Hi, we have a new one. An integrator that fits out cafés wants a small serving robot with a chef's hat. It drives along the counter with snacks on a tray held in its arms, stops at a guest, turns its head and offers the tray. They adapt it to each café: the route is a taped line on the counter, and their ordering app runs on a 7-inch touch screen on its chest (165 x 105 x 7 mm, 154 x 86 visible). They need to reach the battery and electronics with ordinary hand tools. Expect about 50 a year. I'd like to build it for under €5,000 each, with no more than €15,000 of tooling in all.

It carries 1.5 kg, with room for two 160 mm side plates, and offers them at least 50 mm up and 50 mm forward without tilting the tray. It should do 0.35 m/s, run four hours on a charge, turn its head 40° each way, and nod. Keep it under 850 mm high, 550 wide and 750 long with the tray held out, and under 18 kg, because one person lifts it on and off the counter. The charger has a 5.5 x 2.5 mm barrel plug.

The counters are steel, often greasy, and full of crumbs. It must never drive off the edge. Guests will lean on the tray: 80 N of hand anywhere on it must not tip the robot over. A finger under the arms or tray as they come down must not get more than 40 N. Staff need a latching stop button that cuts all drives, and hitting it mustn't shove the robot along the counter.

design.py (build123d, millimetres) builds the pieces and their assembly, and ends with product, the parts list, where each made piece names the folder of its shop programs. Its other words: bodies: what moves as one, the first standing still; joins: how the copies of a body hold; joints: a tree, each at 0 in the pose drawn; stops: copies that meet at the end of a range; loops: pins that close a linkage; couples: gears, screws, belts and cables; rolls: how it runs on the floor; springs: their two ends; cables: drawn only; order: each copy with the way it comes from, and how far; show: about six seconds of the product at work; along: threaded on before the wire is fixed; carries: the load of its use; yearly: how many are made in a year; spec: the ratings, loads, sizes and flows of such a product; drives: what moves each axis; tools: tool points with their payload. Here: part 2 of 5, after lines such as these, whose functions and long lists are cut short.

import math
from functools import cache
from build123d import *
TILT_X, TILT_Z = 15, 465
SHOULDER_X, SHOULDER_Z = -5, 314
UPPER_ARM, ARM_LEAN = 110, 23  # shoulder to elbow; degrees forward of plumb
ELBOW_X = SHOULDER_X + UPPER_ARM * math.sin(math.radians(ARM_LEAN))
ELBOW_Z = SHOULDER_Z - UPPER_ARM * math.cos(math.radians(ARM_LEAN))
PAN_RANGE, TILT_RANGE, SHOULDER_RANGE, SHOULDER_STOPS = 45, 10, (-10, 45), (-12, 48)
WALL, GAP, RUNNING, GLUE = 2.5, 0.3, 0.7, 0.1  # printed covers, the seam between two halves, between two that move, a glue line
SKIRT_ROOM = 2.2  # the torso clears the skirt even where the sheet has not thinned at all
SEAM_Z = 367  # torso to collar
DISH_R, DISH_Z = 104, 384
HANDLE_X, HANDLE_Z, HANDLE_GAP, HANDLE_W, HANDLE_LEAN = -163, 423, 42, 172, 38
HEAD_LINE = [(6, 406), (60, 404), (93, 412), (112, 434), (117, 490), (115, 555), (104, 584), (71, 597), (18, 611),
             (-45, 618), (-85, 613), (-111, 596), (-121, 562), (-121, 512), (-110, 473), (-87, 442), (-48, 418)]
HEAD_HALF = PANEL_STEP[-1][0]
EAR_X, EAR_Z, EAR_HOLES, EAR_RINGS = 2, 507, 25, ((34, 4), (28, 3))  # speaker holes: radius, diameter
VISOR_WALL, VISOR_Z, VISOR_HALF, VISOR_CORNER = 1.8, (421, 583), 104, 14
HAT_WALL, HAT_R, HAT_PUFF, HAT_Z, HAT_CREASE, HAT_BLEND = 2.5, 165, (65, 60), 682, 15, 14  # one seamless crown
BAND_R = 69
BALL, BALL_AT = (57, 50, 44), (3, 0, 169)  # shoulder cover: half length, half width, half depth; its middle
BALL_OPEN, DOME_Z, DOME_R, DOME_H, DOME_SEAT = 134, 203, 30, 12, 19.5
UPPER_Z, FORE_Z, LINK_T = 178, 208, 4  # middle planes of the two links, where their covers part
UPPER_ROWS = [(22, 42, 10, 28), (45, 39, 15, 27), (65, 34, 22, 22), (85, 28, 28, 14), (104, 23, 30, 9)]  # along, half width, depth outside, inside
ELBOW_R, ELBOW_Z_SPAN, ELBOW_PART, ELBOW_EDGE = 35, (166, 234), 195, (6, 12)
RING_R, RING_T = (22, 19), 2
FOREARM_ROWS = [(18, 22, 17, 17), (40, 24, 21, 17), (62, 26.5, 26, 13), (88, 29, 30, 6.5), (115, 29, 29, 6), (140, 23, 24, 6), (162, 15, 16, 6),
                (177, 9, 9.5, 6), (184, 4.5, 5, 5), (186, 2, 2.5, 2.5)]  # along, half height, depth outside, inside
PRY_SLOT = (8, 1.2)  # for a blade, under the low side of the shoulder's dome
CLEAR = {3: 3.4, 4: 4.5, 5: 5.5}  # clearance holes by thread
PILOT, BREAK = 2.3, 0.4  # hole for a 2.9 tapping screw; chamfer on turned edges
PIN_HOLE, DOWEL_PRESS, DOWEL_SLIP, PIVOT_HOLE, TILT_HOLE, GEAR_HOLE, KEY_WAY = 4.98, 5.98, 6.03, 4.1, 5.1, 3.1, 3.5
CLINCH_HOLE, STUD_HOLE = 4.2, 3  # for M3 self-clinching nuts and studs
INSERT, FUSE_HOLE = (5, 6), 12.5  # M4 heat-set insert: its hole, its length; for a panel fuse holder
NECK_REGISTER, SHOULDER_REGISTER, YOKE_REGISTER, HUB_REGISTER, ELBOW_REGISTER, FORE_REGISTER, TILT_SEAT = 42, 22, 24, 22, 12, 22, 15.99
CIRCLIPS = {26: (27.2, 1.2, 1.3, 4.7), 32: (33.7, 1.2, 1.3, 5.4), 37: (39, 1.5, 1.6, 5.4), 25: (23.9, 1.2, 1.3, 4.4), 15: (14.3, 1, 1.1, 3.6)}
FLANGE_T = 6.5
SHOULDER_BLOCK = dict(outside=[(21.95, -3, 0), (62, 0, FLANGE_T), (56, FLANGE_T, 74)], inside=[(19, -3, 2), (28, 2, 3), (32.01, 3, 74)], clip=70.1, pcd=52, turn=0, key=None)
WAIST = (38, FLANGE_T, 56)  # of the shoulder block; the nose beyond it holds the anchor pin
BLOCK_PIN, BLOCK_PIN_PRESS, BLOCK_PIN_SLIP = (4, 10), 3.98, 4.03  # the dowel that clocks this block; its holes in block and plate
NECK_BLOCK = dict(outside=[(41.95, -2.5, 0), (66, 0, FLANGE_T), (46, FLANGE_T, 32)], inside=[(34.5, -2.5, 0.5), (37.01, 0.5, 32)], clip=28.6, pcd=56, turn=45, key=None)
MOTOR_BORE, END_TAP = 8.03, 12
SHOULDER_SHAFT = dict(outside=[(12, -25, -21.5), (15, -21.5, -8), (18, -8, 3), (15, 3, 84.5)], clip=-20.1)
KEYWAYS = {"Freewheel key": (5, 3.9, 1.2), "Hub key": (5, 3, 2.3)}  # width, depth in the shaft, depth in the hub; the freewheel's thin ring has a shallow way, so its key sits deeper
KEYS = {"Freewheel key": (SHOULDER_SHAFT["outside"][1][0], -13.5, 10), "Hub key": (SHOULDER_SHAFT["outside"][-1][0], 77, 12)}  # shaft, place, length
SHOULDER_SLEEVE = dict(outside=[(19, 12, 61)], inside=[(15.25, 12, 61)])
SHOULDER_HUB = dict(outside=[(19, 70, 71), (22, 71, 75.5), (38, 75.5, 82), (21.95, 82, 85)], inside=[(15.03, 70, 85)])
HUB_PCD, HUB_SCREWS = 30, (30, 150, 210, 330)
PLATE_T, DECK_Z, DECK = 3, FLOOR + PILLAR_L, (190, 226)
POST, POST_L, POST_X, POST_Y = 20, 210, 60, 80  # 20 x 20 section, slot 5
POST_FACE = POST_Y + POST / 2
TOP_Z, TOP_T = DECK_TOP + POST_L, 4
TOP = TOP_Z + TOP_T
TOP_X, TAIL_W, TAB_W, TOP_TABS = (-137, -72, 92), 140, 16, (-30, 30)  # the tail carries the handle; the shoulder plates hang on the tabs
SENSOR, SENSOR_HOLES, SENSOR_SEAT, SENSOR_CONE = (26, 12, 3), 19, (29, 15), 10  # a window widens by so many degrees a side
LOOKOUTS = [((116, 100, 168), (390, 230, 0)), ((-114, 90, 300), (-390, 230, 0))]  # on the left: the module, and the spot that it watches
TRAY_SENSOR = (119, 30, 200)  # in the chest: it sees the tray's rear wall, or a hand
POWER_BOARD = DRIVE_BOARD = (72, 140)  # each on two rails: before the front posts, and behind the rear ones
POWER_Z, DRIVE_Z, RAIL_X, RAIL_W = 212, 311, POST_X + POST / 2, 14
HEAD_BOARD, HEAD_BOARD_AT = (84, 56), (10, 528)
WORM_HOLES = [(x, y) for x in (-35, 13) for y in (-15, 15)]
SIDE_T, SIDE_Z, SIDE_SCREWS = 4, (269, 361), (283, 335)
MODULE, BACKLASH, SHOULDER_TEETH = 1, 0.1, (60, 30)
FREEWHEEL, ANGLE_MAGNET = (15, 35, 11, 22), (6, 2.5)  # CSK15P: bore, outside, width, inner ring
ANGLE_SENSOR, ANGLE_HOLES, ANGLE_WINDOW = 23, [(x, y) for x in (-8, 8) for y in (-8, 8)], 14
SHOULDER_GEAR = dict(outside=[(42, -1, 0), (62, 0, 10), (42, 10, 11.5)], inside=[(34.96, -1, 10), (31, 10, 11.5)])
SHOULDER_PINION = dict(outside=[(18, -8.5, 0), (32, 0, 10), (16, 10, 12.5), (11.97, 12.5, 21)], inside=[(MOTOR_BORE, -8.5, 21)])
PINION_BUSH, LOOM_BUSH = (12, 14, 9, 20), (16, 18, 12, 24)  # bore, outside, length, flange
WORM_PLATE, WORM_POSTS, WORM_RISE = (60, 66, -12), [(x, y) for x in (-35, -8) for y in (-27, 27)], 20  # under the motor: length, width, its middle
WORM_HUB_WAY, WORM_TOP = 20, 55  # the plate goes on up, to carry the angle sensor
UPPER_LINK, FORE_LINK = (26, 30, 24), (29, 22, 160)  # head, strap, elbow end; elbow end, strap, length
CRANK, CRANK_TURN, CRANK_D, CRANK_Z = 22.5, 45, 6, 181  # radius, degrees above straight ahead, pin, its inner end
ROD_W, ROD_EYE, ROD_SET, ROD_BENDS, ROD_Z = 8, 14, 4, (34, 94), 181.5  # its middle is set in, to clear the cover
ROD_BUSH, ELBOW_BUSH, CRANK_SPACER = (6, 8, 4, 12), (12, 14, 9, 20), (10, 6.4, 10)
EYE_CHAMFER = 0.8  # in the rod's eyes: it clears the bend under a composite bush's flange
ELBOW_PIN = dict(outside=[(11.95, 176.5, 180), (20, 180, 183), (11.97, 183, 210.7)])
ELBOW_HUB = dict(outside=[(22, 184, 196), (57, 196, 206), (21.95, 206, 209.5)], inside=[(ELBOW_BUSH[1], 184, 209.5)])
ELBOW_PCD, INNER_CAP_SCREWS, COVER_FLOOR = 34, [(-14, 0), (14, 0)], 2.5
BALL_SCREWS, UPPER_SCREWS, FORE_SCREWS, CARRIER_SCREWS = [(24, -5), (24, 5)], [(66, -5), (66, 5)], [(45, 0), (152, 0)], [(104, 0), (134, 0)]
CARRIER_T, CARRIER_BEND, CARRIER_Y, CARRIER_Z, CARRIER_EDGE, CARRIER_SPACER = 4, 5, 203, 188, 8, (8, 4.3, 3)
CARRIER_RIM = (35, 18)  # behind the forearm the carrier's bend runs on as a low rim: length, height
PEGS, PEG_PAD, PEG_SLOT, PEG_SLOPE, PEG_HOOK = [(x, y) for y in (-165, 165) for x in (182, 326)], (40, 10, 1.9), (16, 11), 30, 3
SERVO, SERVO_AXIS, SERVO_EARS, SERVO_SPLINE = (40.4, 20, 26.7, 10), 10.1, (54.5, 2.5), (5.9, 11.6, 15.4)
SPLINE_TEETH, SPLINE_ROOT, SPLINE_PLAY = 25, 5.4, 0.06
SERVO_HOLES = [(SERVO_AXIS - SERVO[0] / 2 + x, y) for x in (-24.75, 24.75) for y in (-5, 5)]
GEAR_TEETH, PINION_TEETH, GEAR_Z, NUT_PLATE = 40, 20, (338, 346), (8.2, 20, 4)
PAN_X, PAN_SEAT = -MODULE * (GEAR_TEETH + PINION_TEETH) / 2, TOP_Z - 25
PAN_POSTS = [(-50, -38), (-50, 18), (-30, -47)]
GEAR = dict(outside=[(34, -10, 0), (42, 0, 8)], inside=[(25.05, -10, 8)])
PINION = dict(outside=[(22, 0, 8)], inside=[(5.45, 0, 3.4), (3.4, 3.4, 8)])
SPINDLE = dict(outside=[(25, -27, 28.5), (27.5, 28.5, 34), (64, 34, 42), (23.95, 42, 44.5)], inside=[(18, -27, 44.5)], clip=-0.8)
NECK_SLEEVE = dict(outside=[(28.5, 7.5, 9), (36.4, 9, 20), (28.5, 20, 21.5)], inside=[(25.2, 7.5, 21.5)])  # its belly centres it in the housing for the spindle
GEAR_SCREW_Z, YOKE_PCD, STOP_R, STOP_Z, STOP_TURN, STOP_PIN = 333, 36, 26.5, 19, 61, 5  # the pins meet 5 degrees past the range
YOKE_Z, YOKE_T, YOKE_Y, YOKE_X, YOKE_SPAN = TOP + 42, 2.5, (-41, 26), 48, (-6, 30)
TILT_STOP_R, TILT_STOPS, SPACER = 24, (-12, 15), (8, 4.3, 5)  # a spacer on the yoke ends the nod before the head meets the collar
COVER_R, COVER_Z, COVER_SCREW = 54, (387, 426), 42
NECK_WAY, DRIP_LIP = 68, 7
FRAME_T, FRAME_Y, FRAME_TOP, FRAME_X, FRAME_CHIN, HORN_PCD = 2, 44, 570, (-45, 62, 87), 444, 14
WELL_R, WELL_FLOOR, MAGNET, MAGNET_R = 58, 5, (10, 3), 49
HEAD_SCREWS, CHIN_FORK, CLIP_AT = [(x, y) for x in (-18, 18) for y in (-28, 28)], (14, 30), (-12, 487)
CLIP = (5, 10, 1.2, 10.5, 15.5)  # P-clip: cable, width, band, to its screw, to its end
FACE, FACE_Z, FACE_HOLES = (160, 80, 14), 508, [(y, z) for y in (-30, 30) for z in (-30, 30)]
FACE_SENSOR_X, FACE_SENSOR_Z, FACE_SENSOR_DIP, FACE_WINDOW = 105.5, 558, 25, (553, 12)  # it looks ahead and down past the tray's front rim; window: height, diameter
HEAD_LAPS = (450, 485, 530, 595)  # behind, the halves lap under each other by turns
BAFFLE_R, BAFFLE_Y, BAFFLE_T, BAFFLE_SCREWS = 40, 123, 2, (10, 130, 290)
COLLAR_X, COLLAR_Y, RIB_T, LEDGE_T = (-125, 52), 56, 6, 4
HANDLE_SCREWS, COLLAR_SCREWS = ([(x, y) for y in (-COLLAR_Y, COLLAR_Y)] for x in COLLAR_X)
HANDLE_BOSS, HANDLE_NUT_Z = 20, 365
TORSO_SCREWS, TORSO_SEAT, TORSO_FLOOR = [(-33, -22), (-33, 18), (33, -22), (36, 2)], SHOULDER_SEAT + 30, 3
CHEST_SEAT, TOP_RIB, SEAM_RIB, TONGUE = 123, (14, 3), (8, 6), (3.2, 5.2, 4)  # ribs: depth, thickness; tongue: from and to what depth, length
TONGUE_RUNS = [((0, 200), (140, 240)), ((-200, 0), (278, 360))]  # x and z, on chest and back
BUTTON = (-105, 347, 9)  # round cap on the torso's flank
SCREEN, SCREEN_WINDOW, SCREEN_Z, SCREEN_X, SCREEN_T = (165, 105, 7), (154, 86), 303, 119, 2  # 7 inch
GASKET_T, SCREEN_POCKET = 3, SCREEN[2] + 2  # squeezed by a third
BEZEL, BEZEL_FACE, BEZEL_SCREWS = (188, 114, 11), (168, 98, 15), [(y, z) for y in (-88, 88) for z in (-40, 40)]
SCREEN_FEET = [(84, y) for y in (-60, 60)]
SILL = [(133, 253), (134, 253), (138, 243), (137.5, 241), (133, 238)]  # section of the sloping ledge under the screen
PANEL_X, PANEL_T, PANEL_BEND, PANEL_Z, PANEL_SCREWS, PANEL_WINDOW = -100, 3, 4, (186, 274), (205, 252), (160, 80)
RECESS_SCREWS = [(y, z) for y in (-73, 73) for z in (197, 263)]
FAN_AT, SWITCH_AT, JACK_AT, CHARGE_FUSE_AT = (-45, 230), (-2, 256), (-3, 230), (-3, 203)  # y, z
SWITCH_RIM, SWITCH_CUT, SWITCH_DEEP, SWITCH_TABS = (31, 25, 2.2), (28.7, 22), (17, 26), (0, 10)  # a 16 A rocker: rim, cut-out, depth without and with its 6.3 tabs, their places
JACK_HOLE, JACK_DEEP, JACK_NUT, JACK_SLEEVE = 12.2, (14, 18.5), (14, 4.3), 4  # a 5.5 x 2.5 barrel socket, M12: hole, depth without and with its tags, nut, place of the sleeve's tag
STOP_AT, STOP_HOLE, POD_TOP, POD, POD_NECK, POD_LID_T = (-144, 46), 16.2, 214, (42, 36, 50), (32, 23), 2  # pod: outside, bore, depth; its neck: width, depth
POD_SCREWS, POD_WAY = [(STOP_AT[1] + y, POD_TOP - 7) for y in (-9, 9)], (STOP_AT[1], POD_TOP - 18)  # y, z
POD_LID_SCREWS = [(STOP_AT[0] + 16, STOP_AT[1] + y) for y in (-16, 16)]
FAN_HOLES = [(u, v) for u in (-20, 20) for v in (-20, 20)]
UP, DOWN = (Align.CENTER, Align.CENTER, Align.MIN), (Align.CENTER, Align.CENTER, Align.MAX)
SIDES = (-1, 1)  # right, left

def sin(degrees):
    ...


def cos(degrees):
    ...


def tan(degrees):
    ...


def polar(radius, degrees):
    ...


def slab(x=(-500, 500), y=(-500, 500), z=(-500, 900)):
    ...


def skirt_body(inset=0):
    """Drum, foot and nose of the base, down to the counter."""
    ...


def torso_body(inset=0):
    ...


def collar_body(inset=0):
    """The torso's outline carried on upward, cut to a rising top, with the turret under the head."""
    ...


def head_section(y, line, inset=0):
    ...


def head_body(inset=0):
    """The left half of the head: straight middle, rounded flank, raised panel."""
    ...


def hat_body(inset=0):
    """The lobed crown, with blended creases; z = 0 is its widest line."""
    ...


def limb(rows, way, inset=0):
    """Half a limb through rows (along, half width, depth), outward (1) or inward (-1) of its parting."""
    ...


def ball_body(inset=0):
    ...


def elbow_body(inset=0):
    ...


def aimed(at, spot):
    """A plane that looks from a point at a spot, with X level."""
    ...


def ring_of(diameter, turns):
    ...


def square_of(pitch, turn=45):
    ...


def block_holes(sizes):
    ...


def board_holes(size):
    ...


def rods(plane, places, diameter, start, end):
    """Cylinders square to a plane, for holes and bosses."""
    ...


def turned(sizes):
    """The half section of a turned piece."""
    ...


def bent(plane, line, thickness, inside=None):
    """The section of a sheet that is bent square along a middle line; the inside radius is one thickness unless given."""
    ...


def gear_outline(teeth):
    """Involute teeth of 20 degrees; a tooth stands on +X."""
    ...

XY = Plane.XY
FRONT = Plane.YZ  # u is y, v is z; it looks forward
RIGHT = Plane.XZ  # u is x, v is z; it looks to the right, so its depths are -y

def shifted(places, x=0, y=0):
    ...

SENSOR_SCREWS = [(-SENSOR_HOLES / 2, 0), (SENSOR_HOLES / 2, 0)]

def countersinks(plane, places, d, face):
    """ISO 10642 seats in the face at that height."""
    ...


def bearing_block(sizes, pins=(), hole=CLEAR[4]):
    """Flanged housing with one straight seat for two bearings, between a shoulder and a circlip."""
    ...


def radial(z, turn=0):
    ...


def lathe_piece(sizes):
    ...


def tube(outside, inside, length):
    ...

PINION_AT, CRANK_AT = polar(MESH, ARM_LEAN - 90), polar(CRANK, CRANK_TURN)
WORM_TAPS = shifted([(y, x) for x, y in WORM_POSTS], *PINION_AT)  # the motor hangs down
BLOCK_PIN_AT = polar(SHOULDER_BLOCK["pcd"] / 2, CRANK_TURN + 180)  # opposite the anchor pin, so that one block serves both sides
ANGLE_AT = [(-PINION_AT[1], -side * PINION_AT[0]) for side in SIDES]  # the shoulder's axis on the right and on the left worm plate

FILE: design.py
ANGLE_TAPS = [hole for at in ANGLE_AT for hole in shifted(ANGLE_HOLES, *at)]


def make_shoulder_plate():
    """X forward, Y up, from the shoulder's axis. The same on both sides."""
    long, wide, middle = WORM_PLATE
    with BuildPart() as plate:
        with BuildSketch() as outline:
            with Locations((-SHOULDER_X, sum(SIDE_Z) / 2 - SHOULDER_Z)):
                Rectangle(2 * POST_X + POST, SIDE_Z[1] - SIDE_Z[0])
            with Locations((PINION_AT[0], PINION_AT[1] + middle)):
                Rectangle(wide, long)
            fillet(outline.vertices(), 5)
            with Locations([(x - SHOULDER_X, TOP - SHOULDER_Z) for x in TOP_TABS]):  # these set its height, pitch and place
                Rectangle(TAB_W + 0.3, TOP_T + 0.4, align=(Align.CENTER, Align.MAX), mode=Mode.SUBTRACT)
        extrude(amount=SIDE_T)
        for diameter, places in ((SHOULDER_REGISTER, [(0, 0)]), (PINION_BUSH[1], [PINION_AT]), (BLOCK_PIN_SLIP, [BLOCK_PIN_AT]), (4, TORSO_SCREWS + WORM_TAPS),
                                 (CLEAR[4], block_holes(SHOULDER_BLOCK) + [(x - SHOULDER_X, z - SHOULDER_Z) for x in (-POST_X, POST_X) for z in SIDE_SCREWS])):
            add(rods(XY, places, diameter, 0, SIDE_T), mode=Mode.SUBTRACT)
    return plate.part


def make_worm_plate():
    """Carries the gear motor and, at one of its two windows, the angle sensor. It floats on its screws until the pinion's bush has centred it."""
    long, wide, middle = WORM_PLATE
    with BuildPart() as plate:
        with BuildSketch():
            with Locations((WORM_TOP, 0)):
                RectangleRounded(WORM_TOP - middle + long / 2, wide, 5, align=(Align.MAX, Align.CENTER))
        extrude(amount=SIDE_T)
        for diameter, places in ((WORM_HUB_WAY, [(0, 0)]), (CLEAR[4], WORM_HOLES + WORM_POSTS), (ANGLE_WINDOW, ANGLE_AT), (3, ANGLE_TAPS)):
            add(rods(XY, places, diameter, 0, SIDE_T), mode=Mode.SUBTRACT)
        add(countersinks(XY, WORM_HOLES, 4, SIDE_T), mode=Mode.SUBTRACT)
    return plate.part


def toothed(sizes, teeth):
    """A turned blank with teeth on its widest step."""
    _, start, end = max(sizes["outside"])
    with BuildPart() as gear:
        extrude(gear_outline(teeth).moved(Pos(0, 0, start)), end - start)
        for step in sorted(sizes["outside"])[:-1]:
            add(rods(XY, [(0, 0)], *step))
        revolve(turned(dict(sizes, outside=[(d + 0.01, a, b) for d, a, b in sizes["outside"]])), Axis.Z, mode=Mode.INTERSECT)
    return gear.part


def hub_keyway(name):
    wide, _, deep = KEYWAYS[name]
    return slab((0, KEYS[name][0] / 2 + deep), (-wide / 2, wide / 2))


PINION_SET = radial(-3)  # its set screw, in the hub


def make_shoulder_gear():
    """The freewheel is pressed in against the lip, one way round for the right arm and the other for the left."""
    return toothed(SHOULDER_GEAR, SHOULDER_TEETH[0])


def make_shoulder_pinion():
    """Sits on the gear motor's shaft; its journal runs in the shoulder plate and takes the teeth's side force."""
    with BuildPart() as pinion:
        add(toothed(SHOULDER_PINION, SHOULDER_TEETH[1]))
        add(rods(PINION_SET, [(0, 0)], 5, 0, 20), mode=Mode.SUBTRACT)
    return pinion.part


def make_shoulder_block():
    """The dowel in its flange clocks the anchor pin, and so sets the forearm level."""
    waist, start, end = WAIST
    with BuildPart() as block:
        add(bearing_block(SHOULDER_BLOCK, hole=4))
        add(tube(SHOULDER_BLOCK["outside"][-1][0], waist, end - start).moved(Pos(0, 0, start)), mode=Mode.SUBTRACT)
        add(rods(XY, [CRANK_AT], DOWEL_PRESS, end, SHOULDER_BLOCK["outside"][-1][2]), mode=Mode.SUBTRACT)
        add(rods(XY, [BLOCK_PIN_AT], BLOCK_PIN_PRESS, 0, FLANGE_T), mode=Mode.SUBTRACT)
    return block.part


KEYWAY_FLOORS = {name: radial(z).offset(d / 2 - KEYWAYS[name][1]) for name, (d, z, _) in KEYS.items()}
SHAFT_END, MAGNET_POCKET = SHOULDER_SHAFT["outside"][0][1], ANGLE_MAGNET[0] + 0.1


def make_shoulder_shaft():
    end = SHOULDER_SHAFT["outside"][-1][2]
    groove, _, slot, _ = CIRCLIPS[FREEWHEEL[0]]
    with BuildPart() as shaft:
        revolve(turned(SHOULDER_SHAFT), Axis.Z)
        add(tube(20, groove, slot).moved(Pos(0, 0, SHOULDER_SHAFT["clip"])), mode=Mode.SUBTRACT)
        add(rods(XY, [(0, 0)], 5, end - END_TAP, end), mode=Mode.SUBTRACT)
        add(rods(XY, [(0, 0)], MAGNET_POCKET, SHAFT_END, SHAFT_END + ANGLE_MAGNET[1]), mode=Mode.SUBTRACT)
        for name, (_, _, long) in KEYS.items():
            with BuildSketch(KEYWAY_FLOORS[name]):
                SlotOverall(long, KEYWAYS[name][0])
            extrude(amount=5, mode=Mode.SUBTRACT)
    return shaft.part


def make_shoulder_sleeve():
    return lathe_piece(SHOULDER_SLEEVE)


def make_shoulder_hub():
    with BuildPart() as hub:
        revolve(turned(SHOULDER_HUB), Axis.Z)
        add(hub_keyway("Hub key"), mode=Mode.SUBTRACT)
        add(rods(XY, ring_of(HUB_PCD, HUB_SCREWS), 4, *SHOULDER_HUB["outside"][2][1:]), mode=Mode.SUBTRACT)
    return hub.part


def make_screen_bracket():
    t, half = SCREEN_T, BEZEL[0] / 2
    with BuildPart() as bracket:
        extrude(bent(RIGHT, [(SCREEN_FEET[0][0] - 9, TOP + t / 2), (SCREEN_X - t / 2, TOP + t / 2), (SCREEN_X - t / 2, SCREEN_Z - BEZEL[1] / 2)], t), half, both=True)
        fillet(bracket.edges().filter_by(Axis.X).group_by(Axis.Z)[0] + bracket.edges().filter_by(Axis.Z).group_by(Axis.X)[0], 4)
        with BuildSketch(FRONT.offset(SCREEN_X)):  # the screen's driver board stands through
            with Locations((0, SCREEN_Z - 5)):
                RectangleRounded(120, 64, 5)
        extrude(amount=-t, mode=Mode.SUBTRACT)
        add(rods(FRONT, shifted(BEZEL_SCREWS, 0, SCREEN_Z), CLEAR[3], SCREEN_X - t, SCREEN_X), mode=Mode.SUBTRACT)
        add(rods(XY, SCREEN_FEET, CLEAR[4], TOP, TOP + t), mode=Mode.SUBTRACT)
    return bracket.part


def make_screen_bezel():
    with BuildPart() as bezel:
        for wide, high, deep in (BEZEL, BEZEL_FACE):
            with BuildSketch():
                RectangleRounded(wide, high, 4)
            extrude(amount=deep)
        Box(SCREEN[0] + 1, SCREEN[1] + 1, SCREEN_POCKET, align=UP, mode=Mode.SUBTRACT)
        with BuildSketch(XY.offset(SCREEN_POCKET)):
            Rectangle(*SCREEN_WINDOW)
        with BuildSketch(XY.offset(BEZEL_FACE[2])):
            Rectangle(SCREEN_WINDOW[0] + 4, SCREEN_WINDOW[1] + 4)
        loft(mode=Mode.SUBTRACT)
        add(rods(XY, BEZEL_SCREWS, PILOT, 0, BEZEL[2]), mode=Mode.SUBTRACT)
    return bezel.part


def make_screen_gasket():
    with BuildPart() as gasket:
        with BuildSketch():
            RectangleRounded(*SCREEN[:2], 1)
            Rectangle(*SCREEN_WINDOW, mode=Mode.SUBTRACT)
        extrude(amount=GASKET_T)
    return gasket.part


def make_rear_panel():
    t, half, toe = PANEL_T, POST_FACE + PANEL_T / 2, -POST_X + POST / 2
    with BuildPart() as panel:
        extrude(bent(XY.offset(PANEL_Z[0]), [(toe, -half), (PANEL_X + t / 2, -half), (PANEL_X + t / 2, half), (toe, half)], t, PANEL_BEND), PANEL_Z[1] - PANEL_Z[0], (0, 0, 1))
        add(slab(x=(PANEL_X + 16, 0), z=(SIDE_Z[0] - 3, 400)), mode=Mode.SUBTRACT)  # its flanges pass under the shoulder plates
        fillet(panel.edges().filter_by(Axis.Y).group_by(Axis.X)[-1], 4)
        add(rods(RIGHT, [(-POST_X, z) for z in PANEL_SCREWS], CLEAR[4], -100, 100), mode=Mode.SUBTRACT)
        with BuildSketch(FRONT.offset(PANEL_X)):
            for diameter, places in ((8.2, [POD_WAY]), (JACK_HOLE, [JACK_AT]), (FUSE_HOLE, [CHARGE_FUSE_AT]), (CLEAR[4], shifted(FAN_HOLES, *FAN_AT) + POD_SCREWS), (4, RECESS_SCREWS)):
                with Locations(places):
                    Circle(diameter / 2)
            with Locations(SWITCH_AT):
                Rectangle(*SWITCH_CUT)
            for row in range(-3, 4):  # vent slots before the fan
                with Locations((FAN_AT[0], FAN_AT[1] + 6.5 * row)):
                    SlotOverall(round(2 * math.sqrt(23 ** 2 - (6.5 * row) ** 2)), 4)
        extrude(amount=t, mode=Mode.SUBTRACT)
    return panel.part


def pod_outline(z):
    """Round behind, square toward the torso."""
    with BuildSketch(XY.offset(z)) as outline:
        with Locations(STOP_AT):
            Circle(POD[0] / 2)
            Rectangle(POD[0] / 2, POD[0], align=(Align.MIN, Align.CENTER))
        fillet(outline.vertices().group_by(Axis.X)[-1], 4)
    return outline.sketch


POD_FOOT = POD_TOP - POD[2]


def make_stop_pod():
    (x, y), (wide, deep) = STOP_AT, POD_NECK
    with BuildPart() as pod:
        extrude(pod_outline(POD_FOOT), POD[2], (0, 0, 1))
        add(slab((x, PANEL_X), (y - wide / 2, y + wide / 2), (POD_TOP - deep, POD_TOP)))
        add(rods(XY, [STOP_AT], POD[1], POD_FOOT, POD_TOP - PANEL_T) + rods(XY, [STOP_AT], STOP_HOLE, POD_FOOT, POD_TOP), mode=Mode.SUBTRACT)
        add(rods(FRONT, [POD_WAY], 7.8, PANEL_X, PANEL_X + PANEL_T + 1))  # this spigot lines the panel's hole for the lead
        add(rods(FRONT, [POD_WAY], 4.4, x, PANEL_X + PANEL_T + 1), mode=Mode.SUBTRACT)
        add(rods(FRONT, POD_SCREWS, INSERT[0], PANEL_X - INSERT[1] - 2, PANEL_X), mode=Mode.SUBTRACT)
        add(rods(XY, POD_LID_SCREWS, PILOT, POD_FOOT, POD_FOOT + 9), mode=Mode.SUBTRACT)
    return pod.part


def make_stop_pod_lid():
    with BuildPart() as lid:
        extrude(pod_outline(0), POD_LID_T, (0, 0, 1))
        add(rods(XY, POD_LID_SCREWS, CLEAR[3], 0, POD_LID_T), mode=Mode.SUBTRACT)
    return lid.part


def sensor_seat(plane):
    """A block before a sensor module, out to the torso's face."""
    with BuildPart(plane.offset(SENSOR[2])) as seat:
        Box(*SENSOR_SEAT, 40, align=UP)
    return seat.part


def sensor_window(plane):
    return [Solid.make_cone(3.5, 3.5 + 40 * tan(SENSOR_CONE), 40, plane.offset(SENSOR[2])), *rods(plane, SENSOR_SCREWS, PILOT, SENSOR[2], SENSOR[2] + 7.2)]


def tongue(play=0):
    """It stands from the left half into the right."""
    start, end, length = TONGUE
    layer = (torso_body(start - play) & slab(y=(-length - play, GAP))) - torso_body(end + play)
    return [layer & slab(x, z=(low - play, high + play)) for x, (low, high) in TONGUE_RUNS]


CHEST_SCREW = (POST_Y, POWER_Z - board_holes(POWER_BOARD)[-1][0])  # y, z: before the lower rail's end
TRAY_EYE = Plane(TRAY_SENSOR, (0, 1, 0), (1, 0, 0))


@cache
def torso_half():
    """The left half, without its tongue."""
    room, middle, screws = torso_body(WALL), sum(PANEL_Z) / 2, shifted(TORSO_SCREWS, SHOULDER_X, SHOULDER_Z)
    lookouts = [aimed(*row) for row in LOOKOUTS]
    with BuildPart() as fittings:
        with BuildSketch(RIGHT.offset(-TORSO_SEAT - 1.5)):  # the wall is thicker round its four bosses
            with Locations((SHOULDER_X, SHOULDER_Z)):
                RectangleRounded(110, 80, 20)
        extrude(amount=-10)
        add(rods(RIGHT, screws, 13, -140, -TORSO_SEAT) + rods(FRONT, [CHEST_SCREW], 13, CHEST_SEAT, 140))
        with BuildSketch(FRONT.offset(PANEL_X)):  # the recess of the rear panel
            with Locations((0, middle)):
                RectangleRounded(PANEL_WINDOW[0] + 2 * WALL, PANEL_WINDOW[1] + 2 * WALL, 6 + WALL)
        extrude(amount=-60)
        add([sensor_seat(plane) for plane in lookouts])
    top_rib = slab(z=(SEAM_Z - GAP - TOP_RIB[1], 400)) - torso_body(TOP_RIB[0])
    seam_rib = slab(y=(-1, SEAM_RIB[1])) - torso_body(SEAM_RIB[0]) - slab(x=(0, 200), z=(SCREEN_Z - BEZEL[1] / 2 - 2, 400))
    with BuildPart() as shell:
        add(torso_body())
        add(room - fittings.part - top_rib - seam_rib, mode=Mode.SUBTRACT)
        with BuildSketch(RIGHT):
            Polygon(*SILL, align=None)
        extrude(amount=BEZEL_FACE[0] / 2, both=True)
        split(bisect_by=RIGHT.offset(-GAP / 2), keep=Keep.BOTTOM)
        add(skirt_body(-SKIRT_ROOM), mode=Mode.SUBTRACT)
        add(slab(z=(100, SEAM_Z - GAP)), mode=Mode.INTERSECT)
        add(rods(RIGHT, screws, CLEAR[4], -150, -100) + rods(FRONT, [CHEST_SCREW], CLEAR[4], CHEST_SEAT, 150), mode=Mode.SUBTRACT)
        add(rods(RIGHT, screws, 8.2, -150, -TORSO_SEAT - TORSO_FLOOR) + rods(FRONT, [CHEST_SCREW], 8.2, CHEST_SEAT + TORSO_FLOOR, 150), mode=Mode.SUBTRACT)
        with BuildSketch(FRONT.offset(PANEL_X - TORSO_FLOOR)):
            with Locations((0, middle)):
                RectangleRounded(*PANEL_WINDOW, 6)
        extrude(amount=-70, mode=Mode.SUBTRACT)
        with BuildSketch(FRONT.offset(PANEL_X)):  # an ear is left in each corner
            with Locations((0, middle)):
                Rectangle(*PANEL_WINDOW)
                with GridLocations(*PANEL_WINDOW, 2, 2):
                    RectangleRounded(26, 26, 6, mode=Mode.SUBTRACT)
            with Locations(RECESS_SCREWS):
                Circle(CLEAR[4] / 2)
        extrude(amount=-TORSO_FLOOR, mode=Mode.SUBTRACT)
        with BuildSketch(FRONT.offset(SCREEN_X)):
            with Locations((0, SCREEN_Z)):
                RectangleRounded(BEZEL_FACE[0] + 1, BEZEL_FACE[1] + 1, 4.5)
        extrude(amount=30, mode=Mode.SUBTRACT)
        add(rods(RIGHT, [(SHOULDER_X, SHOULDER_Z)], SHOULDER_BLOCK["outside"][-1][0] + 1, -150, -100), mode=Mode.SUBTRACT)
        for plane in lookouts:  # the edge sensors' windows
            add(sensor_window(plane), mode=Mode.SUBTRACT)
        x, z, r = BUTTON
        groove = rods(RIGHT, [(x, z)], 2 * r, -150, -100)[0] - rods(RIGHT, [(x, z)], 2 * r - 2.4, -150, -100)[0]
        add(groove - torso_body(1), mode=Mode.SUBTRACT)
        add((rods(RIGHT, [(x, z)], 2 * r - 2.4, -150, -100)[0] & torso_body(-1)) - torso_body(1))  # the cap stands a little proud of its seam
    return shell.part


def mirrored(part, about=Plane.XZ):
    with BuildPart() as other:
        add(part)
        mirror(about=about, mode=Mode.REPLACE)
    return other.part


def make_left_torso_shell():
    with BuildPart() as shell:
        add(torso_half())
        add(tongue())
        add(sensor_seat(TRAY_EYE) & torso_body(1))
        add(sensor_window(TRAY_EYE), mode=Mode.SUBTRACT)
    return shell.part


def make_right_torso_shell():
    with BuildPart() as shell:
        add(mirrored(torso_half()))
        add(tongue(GAP), mode=Mode.SUBTRACT)
    return shell.part


def make_collar():
    rear, front = COLLAR_X
    across, high = NUTS[5]
    with BuildPart() as ribs:  # they carry the handle's pull to the screws
        for side in SIDES:
            with BuildSketch(RIGHT.offset(side * COLLAR_Y)):
                Polygon((front, TOP + 1), (rear - 8, TOP + 1), (rear - 18, SEAM_Z), (HANDLE_X, SEAM_Z), (HANDLE_X, 450), (front, 450), align=None)
            extrude(amount=RIB_T / 2, both=True)
        add(rods(XY, HANDLE_SCREWS, HANDLE_BOSS, TOP, 450))
    with BuildPart() as collar:
        add(collar_body())
        add((collar_body(WALL) & slab(x=(HANDLE_X + 10, 200))) - ribs.part, mode=Mode.SUBTRACT)  # the handle stays solid
        add(ribs.part & slab(z=(0, SEAM_Z)))
        add(rods(XY, COLLAR_SCREWS, 14, TOP, DISH_Z - 1))
        add(rods(XY, [(0, 0)], NECK_WAY + 2 * WALL, DISH_Z - 1, DISH_Z + DRIP_LIP))  # drip lip under the neck cover
        add(rods(XY, [(0, 0)], NECK_WAY, TOP, 400), mode=Mode.SUBTRACT)
        add(rods(XY, COLLAR_SCREWS, 9, TOP + LEDGE_T, 400), mode=Mode.SUBTRACT)
        add(rods(XY, COLLAR_SCREWS, CLEAR[4], TOP, 400) + rods(XY, HANDLE_SCREWS, CLEAR[5], TOP, HANDLE_NUT_Z + 10), mode=Mode.SUBTRACT)
        with Locations((rear, 0, HANDLE_NUT_Z)):  # the nuts slide in from between the bosses
            Box(across + 0.2, 2 * (COLLAR_Y + 5), high + 0.3, align=UP, mode=Mode.SUBTRACT)
    return collar.part


# ================================================================ neck
def make_neck_housing():
    return bearing_block(NECK_BLOCK, (-STOP_TURN, STOP_TURN))


def make_neck_spindle():
    groove, _, slot, _ = CIRCLIPS[25]
    flange = SPINDLE["outside"][2][1:]
    with BuildPart() as spindle:
        revolve(turned(SPINDLE), Axis.Z)
        add(tube(30, groove, slot).moved(Pos(0, 0, SPINDLE["clip"])), mode=Mode.SUBTRACT)
        add(rods(XY, square_of(YOKE_PCD), 4, *flange), mode=Mode.SUBTRACT)
        add(rods(XY, [(STOP_R, 0)], PIN_HOLE, *flange), mode=Mode.SUBTRACT)
        add(rods(radial(GEAR_SCREW_Z - TOP, 90), [(0, 0)], 3, -20, 20), mode=Mode.SUBTRACT)
    return spindle.part


def make_neck_sleeve():
    return lathe_piece(NECK_SLEEVE)


def make_neck_gear():
    with BuildPart() as gear:
        add(toothed(GEAR, GEAR_TEETH))
        add(rods(radial(GEAR_SCREW_Z - GEAR_Z[0], 90), [(0, 0)], GEAR_HOLE, -20, 20), mode=Mode.SUBTRACT)
    return gear.part


def serration(play=0, turn=0):
    """The section of the standard 25-tooth servo spline."""
    return [polar(((SERVO_SPLINE[0], SPLINE_ROOT)[k % 2] + play) / 2, turn + 180 * k / SPLINE_TEETH) for k in range(2 * SPLINE_TEETH)]


PINION_TURN = 180 / PINION_TEETH  # a gap faces the gear's tooth


def make_neck_pinion():
    with BuildPart() as pinion:
        add(toothed(PINION, PINION_TEETH))
        with BuildSketch():
            Polygon(*serration(SPLINE_PLAY, 90 - PINION_TURN), align=None)
        extrude(amount=PINION["inside"][0][2], mode=Mode.SUBTRACT)
    return pinion.part


PAN_SCREWS = [(PAN_X - y, x) for x, y in SERVO_HOLES]


def make_pan_servo_plate():
    with BuildPart() as plate:
        with BuildSketch() as outline:
            with Locations((PAN_X - 5, -14)):
                Rectangle(44, 80)
            fillet(outline.vertices(), 5)
            with Locations((PAN_X, SERVO_AXIS - SERVO[0] / 2)):
                Rectangle(SERVO[1] + 0.6, SERVO[0] + 0.6, mode=Mode.SUBTRACT)
            with Locations(PAN_POSTS):  # the gears' mesh is set in these slots
                SlotCenterToCenter(2, CLEAR[4], mode=Mode.SUBTRACT)
        extrude(amount=PLATE_T)
        add(rods(XY, PAN_SCREWS, PIVOT_HOLE, 0, PLATE_T), mode=Mode.SUBTRACT)
    return plate.part


NUT_TAPS = [(0, y) for _, y in SERVO_HOLES[:2]]


def make_servo_nut_plate():
    """Takes two of a servo's screws, where no spanner has room."""
    with BuildPart() as plate:
        with BuildSketch():
            RectangleRounded(*NUT_PLATE[:2], 2)
        extrude(amount=NUT_PLATE[2])
        add(rods(XY, NUT_TAPS, 4, 0, NUT_PLATE[2]), mode=Mode.SUBTRACT)
    return plate.part


TILT_SCREWS = [(TILT_X + y, TILT_Z + x) for x, y in SERVO_HOLES]
PIVOT_HOLES = [(TILT_X, TILT_Z), (TILT_X, TILT_Z - TILT_STOP_R)]
COVER_SCREWS = [(side * COVER_SCREW, 0) for side in SIDES]


def make_yoke():
    t, (right, left) = YOKE_T, YOKE_Y
    with BuildPart() as yoke:
        extrude(bent(FRONT.offset(YOKE_SPAN[0]), [(right + t / 2, TILT_Z + 7), (right + t / 2, YOKE_Z + t / 2), (left - t / 2, YOKE_Z + t / 2), (left - t / 2, TILT_Z + 25)], t), YOKE_SPAN[1] - YOKE_SPAN[0], (1, 0, 0))
        fillet([e for e in yoke.edges().filter_by(Axis.Y) if e.center().Z > TILT_Z], 6)
        with BuildSketch(XY.offset(YOKE_Z)):
            RectangleRounded(2 * YOKE_X, 35, 12)
        extrude(amount=t)
        for diameter, places in ((YOKE_REGISTER, [(0, 0)]), (CLEAR[4], square_of(YOKE_PCD)), (CLEAR[3], COVER_SCREWS)):
            add(rods(XY, places, diameter, YOKE_Z, YOKE_Z + t), mode=Mode.SUBTRACT)
        add(slab((TILT_X - SERVO[1] / 2 - 0.3, TILT_X + SERVO[1] / 2 + 0.3), (0, left), (TILT_Z + SERVO_AXIS - SERVO[0] - 0.3, TILT_Z + SERVO_AXIS + 0.3)), mode=Mode.SUBTRACT)
        add(rods(RIGHT, TILT_SCREWS, PIVOT_HOLE, -left, 0) + rods(RIGHT, PIVOT_HOLES[1:], PIVOT_HOLE, 0, -right), mode=Mode.SUBTRACT)
        add(rods(RIGHT, PIVOT_HOLES[:1], TILT_HOLE, 0, -right), mode=Mode.SUBTRACT)
    return yoke.part


def make_neck_cover():
    with BuildPart() as cover:
        add(tube(2 * COVER_R, 2 * (COVER_R - WALL), COVER_Z[1] - COVER_Z[0]).moved(Pos(0, 0, COVER_Z[0])))
        add(tube(2 * COVER_R - 1, SPINDLE["outside"][2][0] + 1, WALL).moved(Pos(0, 0, YOKE_Z - WALL)))
        add(rods(XY, COVER_SCREWS, 7, COVER_Z[0], YOKE_Z - 1))
        add(rods(XY, COVER_SCREWS, PILOT, COVER_Z[0], YOKE_Z), mode=Mode.SUBTRACT)
    return cover.part

# ================================================================ head
HORN_SCREWS = shifted(square_of(HORN_PCD), TILT_X, TILT_Z)
HEAD_BOARD_POSTS = shifted(board_holes(HEAD_BOARD), *HEAD_BOARD_AT)
CLIP_SCREW = [(CLIP_AT[0], CLIP_AT[1] - CLIP[3])]
FACE_SCREWS = shifted(FACE_HOLES, 0, FACE_Z)
FACE_SENSOR_SCREWS, FACE_SENSOR_WAY = shifted(SENSOR_SCREWS, 0, FACE_SENSOR_Z), 10
CHEEK_SCREWS = [(x, FRAME_TOP - 12) for x in (-33, 9, 50)]


def cheek_outline(top, foot):
    """A cheek of the head's frame narrows to the pivot."""
    rear, front, _ = FRAME_X
    with BuildSketch(RIGHT) as outline:
        Polygon((rear, top), (rear, TILT_Z + 30), (TILT_X - 16, foot), (TILT_X + 16, foot), (front, TILT_Z + 30), (front, top), align=None)
        fillet([v for v in vertices() if v.Y < top - 1], 12)
    return outline.sketch


def make_head_frame():
    """Top, left cheek, face plate, and a flange for the right cheek."""
    t, (rear, cheek, front), top = FRAME_T, FRAME_X, FRAME_TOP - FRAME_T / 2
    with BuildPart() as frame:
        extrude(bent(FRONT.offset(rear), [(t / 2 - FRAME_Y, FRAME_TOP - 19), (t / 2 - FRAME_Y, top), (FRAME_Y + t / 2, top), (FRAME_Y + t / 2, TILT_Z - 22)], t), cheek - rear, (1, 0, 0))
        extrude(cheek_outline(600, TILT_Z - 18), 60, both=True, mode=Mode.INTERSECT)
        extrude(bent(RIGHT, [(cheek - 5, top), (front - t / 2, top), (front - t / 2, FRAME_CHIN)], t), FRAME_Y - 6, both=True)
        fillet([e for e in frame.edges().filter_by(Axis.X) if abs(e.center().Z - FRAME_CHIN) < 0.01], 4)
        add(rods(XY, HEAD_SCREWS, CLINCH_HOLE, FRAME_TOP - t, FRAME_TOP), mode=Mode.SUBTRACT)
        for diameter, places in ((CLEAR[3], FACE_SCREWS + FACE_SENSOR_SCREWS), (26, [(0, FACE_Z)]), (FACE_SENSOR_WAY, [(0, FACE_SENSOR_Z)])):
            add(rods(FRONT, places, diameter, front - t, front), mode=Mode.SUBTRACT)
        for diameter, places in ((6.5, [(TILT_X, TILT_Z)]), (CLEAR[3], HORN_SCREWS), (CLINCH_HOLE, HEAD_BOARD_POSTS), (CLEAR[4], CLIP_SCREW)):
            add(rods(RIGHT, places, diameter, -60, 0), mode=Mode.SUBTRACT)
        add(rods(RIGHT, CHEEK_SCREWS, CLINCH_HOLE, 0, 60), mode=Mode.SUBTRACT)
    return frame.part


def make_head_cheek():
    with BuildPart() as cheek:
        extrude(cheek_outline(FRAME_TOP - 2 * FRAME_T, TILT_Z - TILT_STOP_R - 10).moved(Pos(0, -FRAME_Y, 0)), FRAME_T, (0, -1, 0))
        fillet(cheek.edges().filter_by(Axis.Y).group_by(Axis.Z)[-1], 4)
        for diameter, places in ((TILT_SEAT, [(TILT_X, TILT_Z)]), (CLEAR[3], CHEEK_SCREWS)):
            add(rods(RIGHT, places, diameter, 0, 60), mode=Mode.SUBTRACT)
        with BuildSketch(RIGHT):  # the slot of the stop
            SlotArc(Edge.make_circle(TILT_STOP_R, Plane((TILT_X, TILT_Z, 0)), 270 - TILT_STOPS[1], 270 - TILT_STOPS[0]), SPACER[0] + 0.8)
        extrude(amount=60, mode=Mode.SUBTRACT)
    return cheek.part


FACE_EYE = Plane((FACE_SENSOR_X, 0, FACE_SENSOR_Z), (0, 1, 0), (cos(FACE_SENSOR_DIP), 0, -sin(FACE_SENSOR_DIP)))


def make_sensor_wedge():
    """Holds the face's range sensor close behind its window."""
    back = FRAME_X[2]
    with BuildPart() as wedge:
        with BuildSketch(FRONT.offset(back)):
            with Locations((0, FACE_SENSOR_Z)):
                RectangleRounded(SENSOR_SEAT[0], SENSOR[1] + 1, 2)
                Circle(4, mode=Mode.SUBTRACT)  # keeps the lead off the edge of the frame's wider hole
        extrude(amount=30)
        split(bisect_by=FACE_EYE, keep=Keep.BOTTOM)
        add(rods(FRONT, FACE_SENSOR_SCREWS, PILOT, back, back + 8.2) + rods(FACE_EYE, SENSOR_SCREWS, PILOT, -7.2, 0), mode=Mode.SUBTRACT)
    return wedge.part


def head_band(inset, half):
    return Solid.extrude(head_section(-half, HEAD_LINE, inset), (0, 2 * half, 0))


def face_prism(more):
    with BuildPart() as prism:
        with BuildSketch(FRONT.offset(FRAME_X[2] + 5)):
            with Locations((0, sum(VISOR_Z) / 2)):
                RectangleRounded(2 * (VISOR_HALF + more), VISOR_Z[1] - VISOR_Z[0] + 2 * more, VISOR_CORNER + more)
        extrude(amount=40)
    return prism.part


MAGNETS = square_of(2 * MAGNET_R)
BAFFLE_HOLES = ring_of(2 * BAFFLE_R + 6, BAFFLE_SCREWS)
EAR = Plane((EAR_X, 0, EAR_Z), (1, 0, 0), (0, 1, 0))


@cache
def head_half():
    """The left half."""
    seat, floor = VISOR_WALL + 0.05, FRAME_TOP + WELL_FLOOR
    with BuildPart() as fittings:
        add(rods(XY, [(0, 0)], 2 * (WELL_R + WALL), FRAME_TOP, 630))  # well for the hat; its floor lies on the frame
        add((face_prism(3) - head_band(seat + WALL, 120)))  # ledge behind the face panel
        add(slab((FRAME_X[2] - FRAME_T - 3.5, FRAME_X[2] + 3.5), CHIN_FORK, (395, FRAME_CHIN + 9)))  # a fork slides on to the frame's face plate
        add(rods(EAR, [(0, 0)], 2 * BAFFLE_R, BAFFLE_Y, 140) + rods(EAR, [(u, -v) for u, v in BAFFLE_HOLES], 7.5, BAFFLE_Y, 140))  # speaker's chamber
        add(rods(EAR, [(0, 0)], 2 * BAFFLE_R - 4, BAFFLE_Y, 140), mode=Mode.SUBTRACT)
    with BuildPart() as shell:
        add(head_body())
        add(head_body(WALL) - fittings.part, mode=Mode.SUBTRACT)
        split(bisect_by=RIGHT.offset(-GAP / 2), keep=Keep.BOTTOM)
        add(face_prism(GAP) - head_band(seat, 120), mode=Mode.SUBTRACT)
        add(face_prism(-8), mode=Mode.SUBTRACT)
        add(rods(XY, [(0, 0)], 2 * WELL_R, floor, 630), mode=Mode.SUBTRACT)
        add(rods(XY, MAGNETS, MAGNET[0] + 0.3, floor - MAGNET[1], floor), mode=Mode.SUBTRACT)
        add(rods(XY, HEAD_SCREWS, CLEAR[3], FRAME_TOP, floor), mode=Mode.SUBTRACT)
        add(slab((FRAME_X[2] - FRAME_T - 0.5, FRAME_X[2] + 0.5), CHIN_FORK, (FRAME_CHIN - 1, FRAME_CHIN + 9)), mode=Mode.SUBTRACT)
        with BuildSketch(XY.offset(390)):  # room to nod round the neck cover
            SlotCenterToCenter(32, 2 * COVER_R + 7)
        extrude(amount=52, mode=Mode.SUBTRACT)
        add(rods(EAR, [(u, -v) for u, v in BAFFLE_HOLES], PILOT, BAFFLE_Y, BAFFLE_Y + 9), mode=Mode.SUBTRACT)
        for row, (radius, diameter) in enumerate(EAR_RINGS):
            add(rods(EAR, ring_of(2 * radius, [(k + row / 2) * 360 / EAR_HOLES for k in range(EAR_HOLES)]), diameter, BAFFLE_Y, 140), mode=Mode.SUBTRACT)
        add(rods(EAR, [(0, 0)], 7, HEAD_HALF - 1, 140), mode=Mode.SUBTRACT)  # dimple amid the holes
    return shell.part


def head_shell(side):
    """A half, with its laps."""
    runs = list(zip(HEAD_LAPS, HEAD_LAPS[1:]))[side < 0::2]
    root = (head_band(1, 6) & slab(y=sorted((side * GAP / 2, side * 6)))) - head_band(2 * WALL, 7)
    lap = (head_band(WALL + GAP, 5) & slab(y=sorted((-side * 4, side)))) - head_band(2 * WALL, 7)
    with BuildPart() as shell:
        add(head_half() if side > 0 else mirrored(head_half()))
        for low, high in runs:
            add([strip & slab(x=(-200, -70), z=(low + GAP, high - GAP)) for strip in (root, lap)])
    return shell.part


def make_left_head_shell():
    return head_shell(1)


def make_right_head_shell():
    return head_shell(-1)


def make_face_panel():
    with BuildPart() as panel:
        add(head_band(0, VISOR_HALF + 5))
        add(head_band(VISOR_WALL, VISOR_HALF + 10), mode=Mode.SUBTRACT)
        add(face_prism(0), mode=Mode.INTERSECT)
        add(rods(FRONT, [(0, FACE_WINDOW[0])], FACE_WINDOW[1], FRAME_X[2], 130), mode=Mode.SUBTRACT)  # the range sensor's window
    return panel.part


def make_speaker_baffle():
    with BuildPart() as baffle:
        with BuildSketch():
            Circle(BAFFLE_R)
            with Locations(BAFFLE_HOLES):
                Circle(5)
                Circle(CLEAR[3] / 2, mode=Mode.SUBTRACT)
            Circle(22, mode=Mode.SUBTRACT)
        extrude(amount=BAFFLE_T)
    return baffle.part


HAT_HOLE, HAT_TAPE = 120, (134, 121, 0.6)  # a ring of foam tape bonds the crown to the band, since nylon and resin grow unlike
HAT_FOOT = HAT_Z - HAT_PUFF[1] - HAT_TAPE[2]


def make_hat_crown():
    with BuildPart() as crown:
        add(hat_body())
        add(rods(XY, [(0, 0)], HAT_HOLE, -100, 0), mode=Mode.SUBTRACT)  # for the band's spigot
        add(hat_body(HAT_WALL), mode=Mode.SUBTRACT)
    return crown.part


def make_hat_band():
    floor, sleeve = FRAME_TOP + WELL_FLOOR, WELL_R - 0.4
    with BuildPart() as band:
        add(tube(2 * BAND_R, 2 * (BAND_R - WALL), 40).moved(Pos(0, 0, HAT_FOOT - 40)))
        add(head_band(-0.5, 100), mode=Mode.SUBTRACT)
        with BuildSketch(RIGHT):  # sleeve in the head's well, ledge and spigot for the crown
            Polygon((41, floor), (sleeve - 1, floor), (sleeve, floor + 1), (sleeve, HAT_FOOT - WALL), (BAND_R - 1, HAT_FOOT - WALL), (BAND_R - 1, HAT_FOOT), (HAT_HOLE / 2 - GAP, HAT_FOOT),
                    (HAT_HOLE / 2 - GAP, HAT_FOOT + 3), (HAT_HOLE / 2 - 1.3, HAT_FOOT + 4), (sleeve - WALL, HAT_FOOT + 4), (sleeve - WALL, floor + 5), (41, floor + 5), align=None)
        revolve(axis=Axis.Z)
        add(rods(XY, MAGNETS, MAGNET[0] + 0.3, floor, floor + MAGNET[1]), mode=Mode.SUBTRACT)
    return band.part


# ================================================================ arms and tray
LINK_FACES = (UPPER_Z - LINK_T / 2, UPPER_Z + LINK_T / 2, FORE_Z - LINK_T / 2, FORE_Z + LINK_T / 2)
ANCHOR_TURNS = [CRANK_TURN + 90 - ARM_LEAN - stop for stop in SHOULDER_STOPS]  # where the upper link finds the anchor pin at its stops
OUTER_CAP_SCREWS, FORE_BOLTS = ring_of(ELBOW_PCD, (0, 180)), ring_of(ELBOW_PCD, (90, 270))


def make_upper_link():
    """The same on both sides: the left one is turned over."""
    head, strap, end = UPPER_LINK
    low, high = ANCHOR_TURNS
    apex = Vector(polar(-CRANK_D / 2 / sin((low - high) / 2), (low + high) / 2))
    with BuildSketch() as notch:
        Polygon(apex, apex + polar(60, high), apex + polar(60, low), align=None)
        Circle(CRANK - CRANK_D / 2 - 1, mode=Mode.SUBTRACT)
    with BuildPart() as link:
        with BuildSketch():
            Circle(head)
            Rectangle(UPPER_ARM, strap, align=(Align.MIN, Align.CENTER))
            with Locations((UPPER_ARM, 0)):
                Circle(end)
            fillet([v for v in vertices() if abs(abs(v.Y) - strap / 2) < 0.01], 4)
            add(notch.sketch, mode=Mode.SUBTRACT)
        extrude(amount=LINK_T)
        for diameter, places in ((HUB_REGISTER, [(0, 0)]), (ELBOW_REGISTER, [(UPPER_ARM, 0)]), (CLEAR[4], ring_of(HUB_PCD, HUB_SCREWS)),
                                 (4, shifted(INNER_CAP_SCREWS, UPPER_ARM)), (3, BALL_SCREWS), (CLEAR[3], UPPER_SCREWS)):
            add(rods(XY, places, diameter, 0, LINK_T), mode=Mode.SUBTRACT)
    return link.part


ROD_EYES = [(0, 0), (UPPER_ARM, 0)]


def make_tie_rod():
    """The same on both sides: the left one is turned over."""
    line = [ROD_EYES[0], *[(x, -ROD_SET) for x in ROD_BENDS], ROD_EYES[1]]
    with BuildPart() as rod:
        with BuildSketch() as outline:
            Polygon(*shifted(line, 0, -ROD_W / 2), *shifted(line[::-1], 0, ROD_W / 2), align=None)
            with Locations(ROD_EYES):
                Circle(ROD_EYE / 2)
            fillet([v for v in outline.vertices() if abs(v.Y) > 0.01 or ROD_EYE < v.X < UPPER_ARM - ROD_EYE], 4)
        extrude(amount=LINK_T)
        add(rods(XY, ROD_EYES, ROD_BUSH[1], 0, LINK_T), mode=Mode.SUBTRACT)
        chamfer([edge for edge in rod.edges() if edge.is_closed], EYE_CHAMFER)
    return rod.part


def make_forearm_link():
    """The same on both sides: the left one is turned over."""
    end, strap, length = FORE_LINK
    with BuildPart() as link:
        with BuildSketch():
            Circle(end)
            with Locations((length / 2, 0)):
                SlotOverall(length, strap)
            fillet([v for v in vertices() if abs(abs(v.Y) - strap / 2) < 0.01 and v.X < end], 4)
        extrude(amount=LINK_T / 2, both=True)
        for diameter, places in ((FORE_REGISTER, [(0, 0)]), (DOWEL_SLIP, [CRANK_AT]), (4, CARRIER_SCREWS), (CLEAR[4], FORE_BOLTS + OUTER_CAP_SCREWS), (CLEAR[3], FORE_SCREWS)):
            add(rods(XY, places, diameter, -LINK_T, LINK_T), mode=Mode.SUBTRACT)
    return link.part


def make_elbow_pin():
    """Its collar is drawn against the upper link; the hub turns on its journal. M5 in both ends."""
    start, end = ELBOW_PIN["outside"][0][1], ELBOW_PIN["outside"][-1][2]
    with BuildPart() as pin:
        revolve(turned(ELBOW_PIN), Axis.Z)
        for z in (start, end - END_TAP):
            add(rods(XY, [(0, 0)], 5, z, z + END_TAP), mode=Mode.SUBTRACT)
    return pin.part


def make_elbow_hub():
    """Carries the forearm link, which the crank pin clocks."""
    _, start, end = ELBOW_HUB["outside"][1]
    with BuildPart() as hub:
        revolve(turned(ELBOW_HUB), Axis.Z)
        for diameter, places in ((4, FORE_BOLTS + OUTER_CAP_SCREWS), (DOWEL_PRESS, [CRANK_AT])):
            add(rods(XY, places, diameter, start, end), mode=Mode.SUBTRACT)
    return hub.part


NOTCH = (-DOME_R + 1, 3.5)  # the key that clocks the dome: place, radius


def make_shoulder_cover():
    with BuildPart() as cover:
        add(ball_body())
        add(slab(z=(BALL_OPEN, DOME_Z)), mode=Mode.INTERSECT)
        room = (ball_body(WALL) & slab(z=(0, DOME_Z - WALL))) - rods(XY, BALL_SCREWS, 9.5, LINK_FACES[1], DOME_Z)
        add(room - slab((DOME_R - 6, 60), (-6, 6), (DOME_Z - WALL - PRY_SLOT[1], DOME_Z)), mode=Mode.SUBTRACT)
        add(slab((DOME_R - 4, 60), (-PRY_SLOT[0] / 2, PRY_SLOT[0] / 2), (DOME_Z - PRY_SLOT[1], DOME_Z)), mode=Mode.SUBTRACT)
        add(rods(XY, [(0, 0)], SHOULDER_BLOCK["outside"][-1][0] + 1.4, BALL_OPEN, BALL_AT[2]), mode=Mode.SUBTRACT)  # passes over the block's nose
        add(rods(XY, [(NOTCH[0] + 1, 0)], 2 * NOTCH[1] - 1, DOME_Z - 1, DOME_Z + 2))
        add(rods(XY, [(0, 0)], 2 * DOME_SEAT, DOME_Z - 5, DOME_Z), mode=Mode.SUBTRACT)
        add(rods(XY, BALL_SCREWS, 6.4, LINK_FACES[1] + LEDGE_T, DOME_Z), mode=Mode.SUBTRACT)
        add(rods(XY, BALL_SCREWS, CLEAR[3], LINK_FACES[1], DOME_Z), mode=Mode.SUBTRACT)
        add(slab((10, 100), (-UPPER_LINK[1] / 2 - 0.5, UPPER_LINK[1] / 2 + 0.5), (0, LINK_FACES[1])), mode=Mode.SUBTRACT)  # way for the upper link
        add(slab((32, 100), (-CRANK - 6, CRANK + 6), (LINK_FACES[1], ROD_Z + LINK_T + RUNNING)), mode=Mode.SUBTRACT)  # and for the tie rod
    return cover.part


def make_shoulder_dome():
    radius = (DOME_R ** 2 + DOME_H ** 2) / (2 * DOME_H)
    leg, thick, barb = DOME_SEAT - 0.15, 0.9, 0.7
    with BuildPart() as dome:
        with BuildSketch(RIGHT):
            with BuildLine():
                outer = RadiusArc((0, DOME_H), (DOME_R, 1), radius * 1.08)
                inner = RadiusArc((0, DOME_H - 2), (DOME_R - 4, 1), radius * 1.08 - 2)
                Polyline(outer @ 1, (DOME_R, 0), (DOME_R - 4, 0), inner @ 1)
                Line(outer @ 0, inner @ 0)
            make_face()
        revolve(axis=Axis.Z)
        for turn in (48, 168, 288):  # three snap legs; their backs slope at 45 degrees, so that the dome prises off
            with BuildSketch(RIGHT.rotated((0, 0, turn))):
                Polygon((leg - thick, 7.5), (leg, 7.2), (leg, 0.1 - WALL), (leg + barb, 0.1 - WALL - barb), (leg + barb, -WALL - 1.1), (leg - 0.3, -WALL - 3.5), (leg - thick, -WALL - 3.5), align=None)
            revolve(axis=Axis.Z, revolution_arc=24)
        add(rods(XY, [(NOTCH[0] + 1, 0)], 2 * NOTCH[1], 0, DOME_H), mode=Mode.SUBTRACT)
    return dome.part


def limb_cover(rows, way, middle, screws, trims, pads=()):
    """Half a limb's cover. The inner half is screwed through the link into the bosses of the outer."""
    seat = way * LINK_T / 2
    room = limb([r for r in rows if r[1] > 2 * WALL and r[2] > WALL + 1], way, WALL)
    bosses = rods(XY, screws, 7.5 if way > 0 else 9.5, *sorted((seat, way * 50)))
    with BuildPart() as cover:
        add(limb(rows, way))
        add(room - [*bosses, *pads], mode=Mode.SUBTRACT)
        add(slab(z=sorted((-way, way * GAP / 2))), mode=Mode.SUBTRACT)
        if way > 0:
            add(rods(XY, screws, PILOT, seat, seat + 9), mode=Mode.SUBTRACT)
        else:
            add(rods(XY, screws, CLEAR[3], -50, 0), mode=Mode.SUBTRACT)
            add(rods(XY, screws, 6.4, -50, seat - COVER_FLOOR), mode=Mode.SUBTRACT)
        for trim in trims:
            add(trim.moved(Pos(0, 0, -middle)), mode=Mode.SUBTRACT)
    return cover.part


def upper_arm_cover(way):
    rows = [(x, half, outside if way > 0 else inside) for x, half, outside, inside in UPPER_ROWS]
    with BuildPart() as girth:  # lets the inner half pass the shoulder cover's widest line
        with BuildSketch(XY.offset(BALL_AT[2])):
            with Locations(BALL_AT[:2]):
                Ellipse(BALL[0] + 2 * GAP, BALL[1] + 2 * GAP, rotation=180)
        extrude(amount=UPPER_Z - BALL_AT[2])
    return limb_cover(rows, way, UPPER_Z, UPPER_SCREWS, [ball_body(-GAP), girth.part, rods(XY, [(UPPER_ARM, 0)], 2 * (ELBOW_R + RUNNING), 100, 300)[0], slab(x=(0, 36)), slab(x=(UPPER_ARM - 14, 200))])


def make_upper_arm_outer():
    return upper_arm_cover(1)


def make_upper_arm_inner():
    return upper_arm_cover(-1)


def make_forearm_outer():
    return limb_cover([row[:3] for row in FOREARM_ROWS], 1, FORE_Z, FORE_SCREWS, [elbow_body(-GAP), slab(x=(0, 29))])


def make_forearm_inner():
    """The tray's carrier lies in a shallow recess."""
    first, last = CARRIER_SCREWS[0][0] - CARRIER_EDGE - 1, CARRIER_SCREWS[1][0] + CARRIER_EDGE + CARRIER_RIM[0] + 1
    trims = [elbow_body(-RUNNING), slab(x=(0, 29)), slab((first, last), z=(0, CARRIER_Y + GAP)), *rods(XY, CARRIER_SCREWS, 9, 100, 300)]
    pad = slab((first - WALL, last + WALL), z=(-50, -LINK_T / 2 - GAP))
    return limb_cover([(x, half, inside) for x, half, _, inside in FOREARM_ROWS], -1, FORE_Z, FORE_SCREWS, trims, [pad])


def elbow_cap(way):
    """One end of the elbow's barrel, screwed to its link, which leaves along +X. The outer one turns with the forearm."""
    face = ELBOW_Z_SPAN[way > 0]
    half, link, screws = (FORE_LINK[1] / 2, LINK_FACES[3], OUTER_CAP_SCREWS) if way > 0 else (UPPER_LINK[1] / 2, LINK_FACES[0], INNER_CAP_SCREWS)
    solid = rods(XY, screws, 11.4, *sorted((link, face))) + (rods(XY, [(0, 0)], 2 * RING_R[0] + 4, face - RING_T - WALL, face) if way > 0 else [])
    with BuildPart() as cap:
        add(elbow_body())
        add(elbow_body(WALL) - solid, mode=Mode.SUBTRACT)
        split(bisect_by=XY.offset(ELBOW_PART + way * RUNNING / 2), keep=Keep.TOP if way > 0 else Keep.BOTTOM)
        add(slab((22, 50), (-half - 0.5, half + 0.5), sorted((link + way * 0.4, ELBOW_PART))), mode=Mode.SUBTRACT)
        add(rods(XY, screws, CLEAR[4], 100, 300), mode=Mode.SUBTRACT)
        add(rods(XY, screws, 8.2, *sorted((link + way * LEDGE_T, face))), mode=Mode.SUBTRACT)
        if way > 0:
            add(rods(XY, [(0, 0)], 2 * RING_R[0] + 0.4, face - RING_T, face), mode=Mode.SUBTRACT)
        else:
            add(slab((15, 50), (-CRANK - 1.5, CRANK + 1.5), (LINK_FACES[1], ELBOW_PART)), mode=Mode.SUBTRACT)  # way for the tie rod
    return cap.part


def make_elbow_outer_cap():
    return elbow_cap(1)


def make_elbow_inner_cap():
    return elbow_cap(-1)


def make_elbow_ring():
    return tube(2 * RING_R[0], 2 * RING_R[1], RING_T)


def make_elbow_disc():
    with BuildPart() as disc:
        Cylinder(RING_R[1] - 0.2, RING_T, align=UP)
    return disc.part


CARRIER_HOLES = shifted(CARRIER_SCREWS, ELBOW_X, ELBOW_Z)


def make_left_tray_carrier():
    """It begins where the tray does, well ahead of the elbow."""
    t, y, z = CARRIER_T, CARRIER_Y, CARRIER_Z
    rear, front = (ELBOW_X + x + way * CARRIER_EDGE for (x, _), way in zip(CARRIER_SCREWS, SIDES))
    (peg_x, peg_y), root, half, (long, high) = PEGS[-1], y - 12, 13, CARRIER_RIM
    with BuildPart() as carrier:
        extrude(bent(FRONT.offset(rear), [(y - t / 2, ELBOW_Z + 9), (y - t / 2, z + t / 2), (root - 1, z + t / 2)], t, CARRIER_BEND), front + long - rear, (1, 0, 0))
        add(slab(x=(front, 400), z=(z + high, 400)), mode=Mode.SUBTRACT)
        fillet(carrier.edges().filter_by(Axis.Y).filter_by_position(Axis.Z, z + high, 400), 4)
        with BuildSketch(XY.offset(z)):  # it tapers to a round end under the front peg
            Polygon((rear, root), (rear, peg_y - half), (peg_x + 26, peg_y - half), (peg_x + 26, peg_y + half), (front + 50, root), align=None)
            fillet([v for v in vertices() if v.Y < root - 1], half - 1)
            with Locations(PEGS[2:]):
                Rectangle(*PEG_SLOT, mode=Mode.SUBTRACT)
        extrude(amount=t, dir=(0, 0, 1))
        add(rods(RIGHT, CARRIER_HOLES, CLEAR[4], -y, -y + t) + countersinks(RIGHT, CARRIER_HOLES, 4, -y + t), mode=Mode.SUBTRACT)
    return carrier.part


def make_right_tray_carrier():
    return mirrored(make_left_tray_carrier())
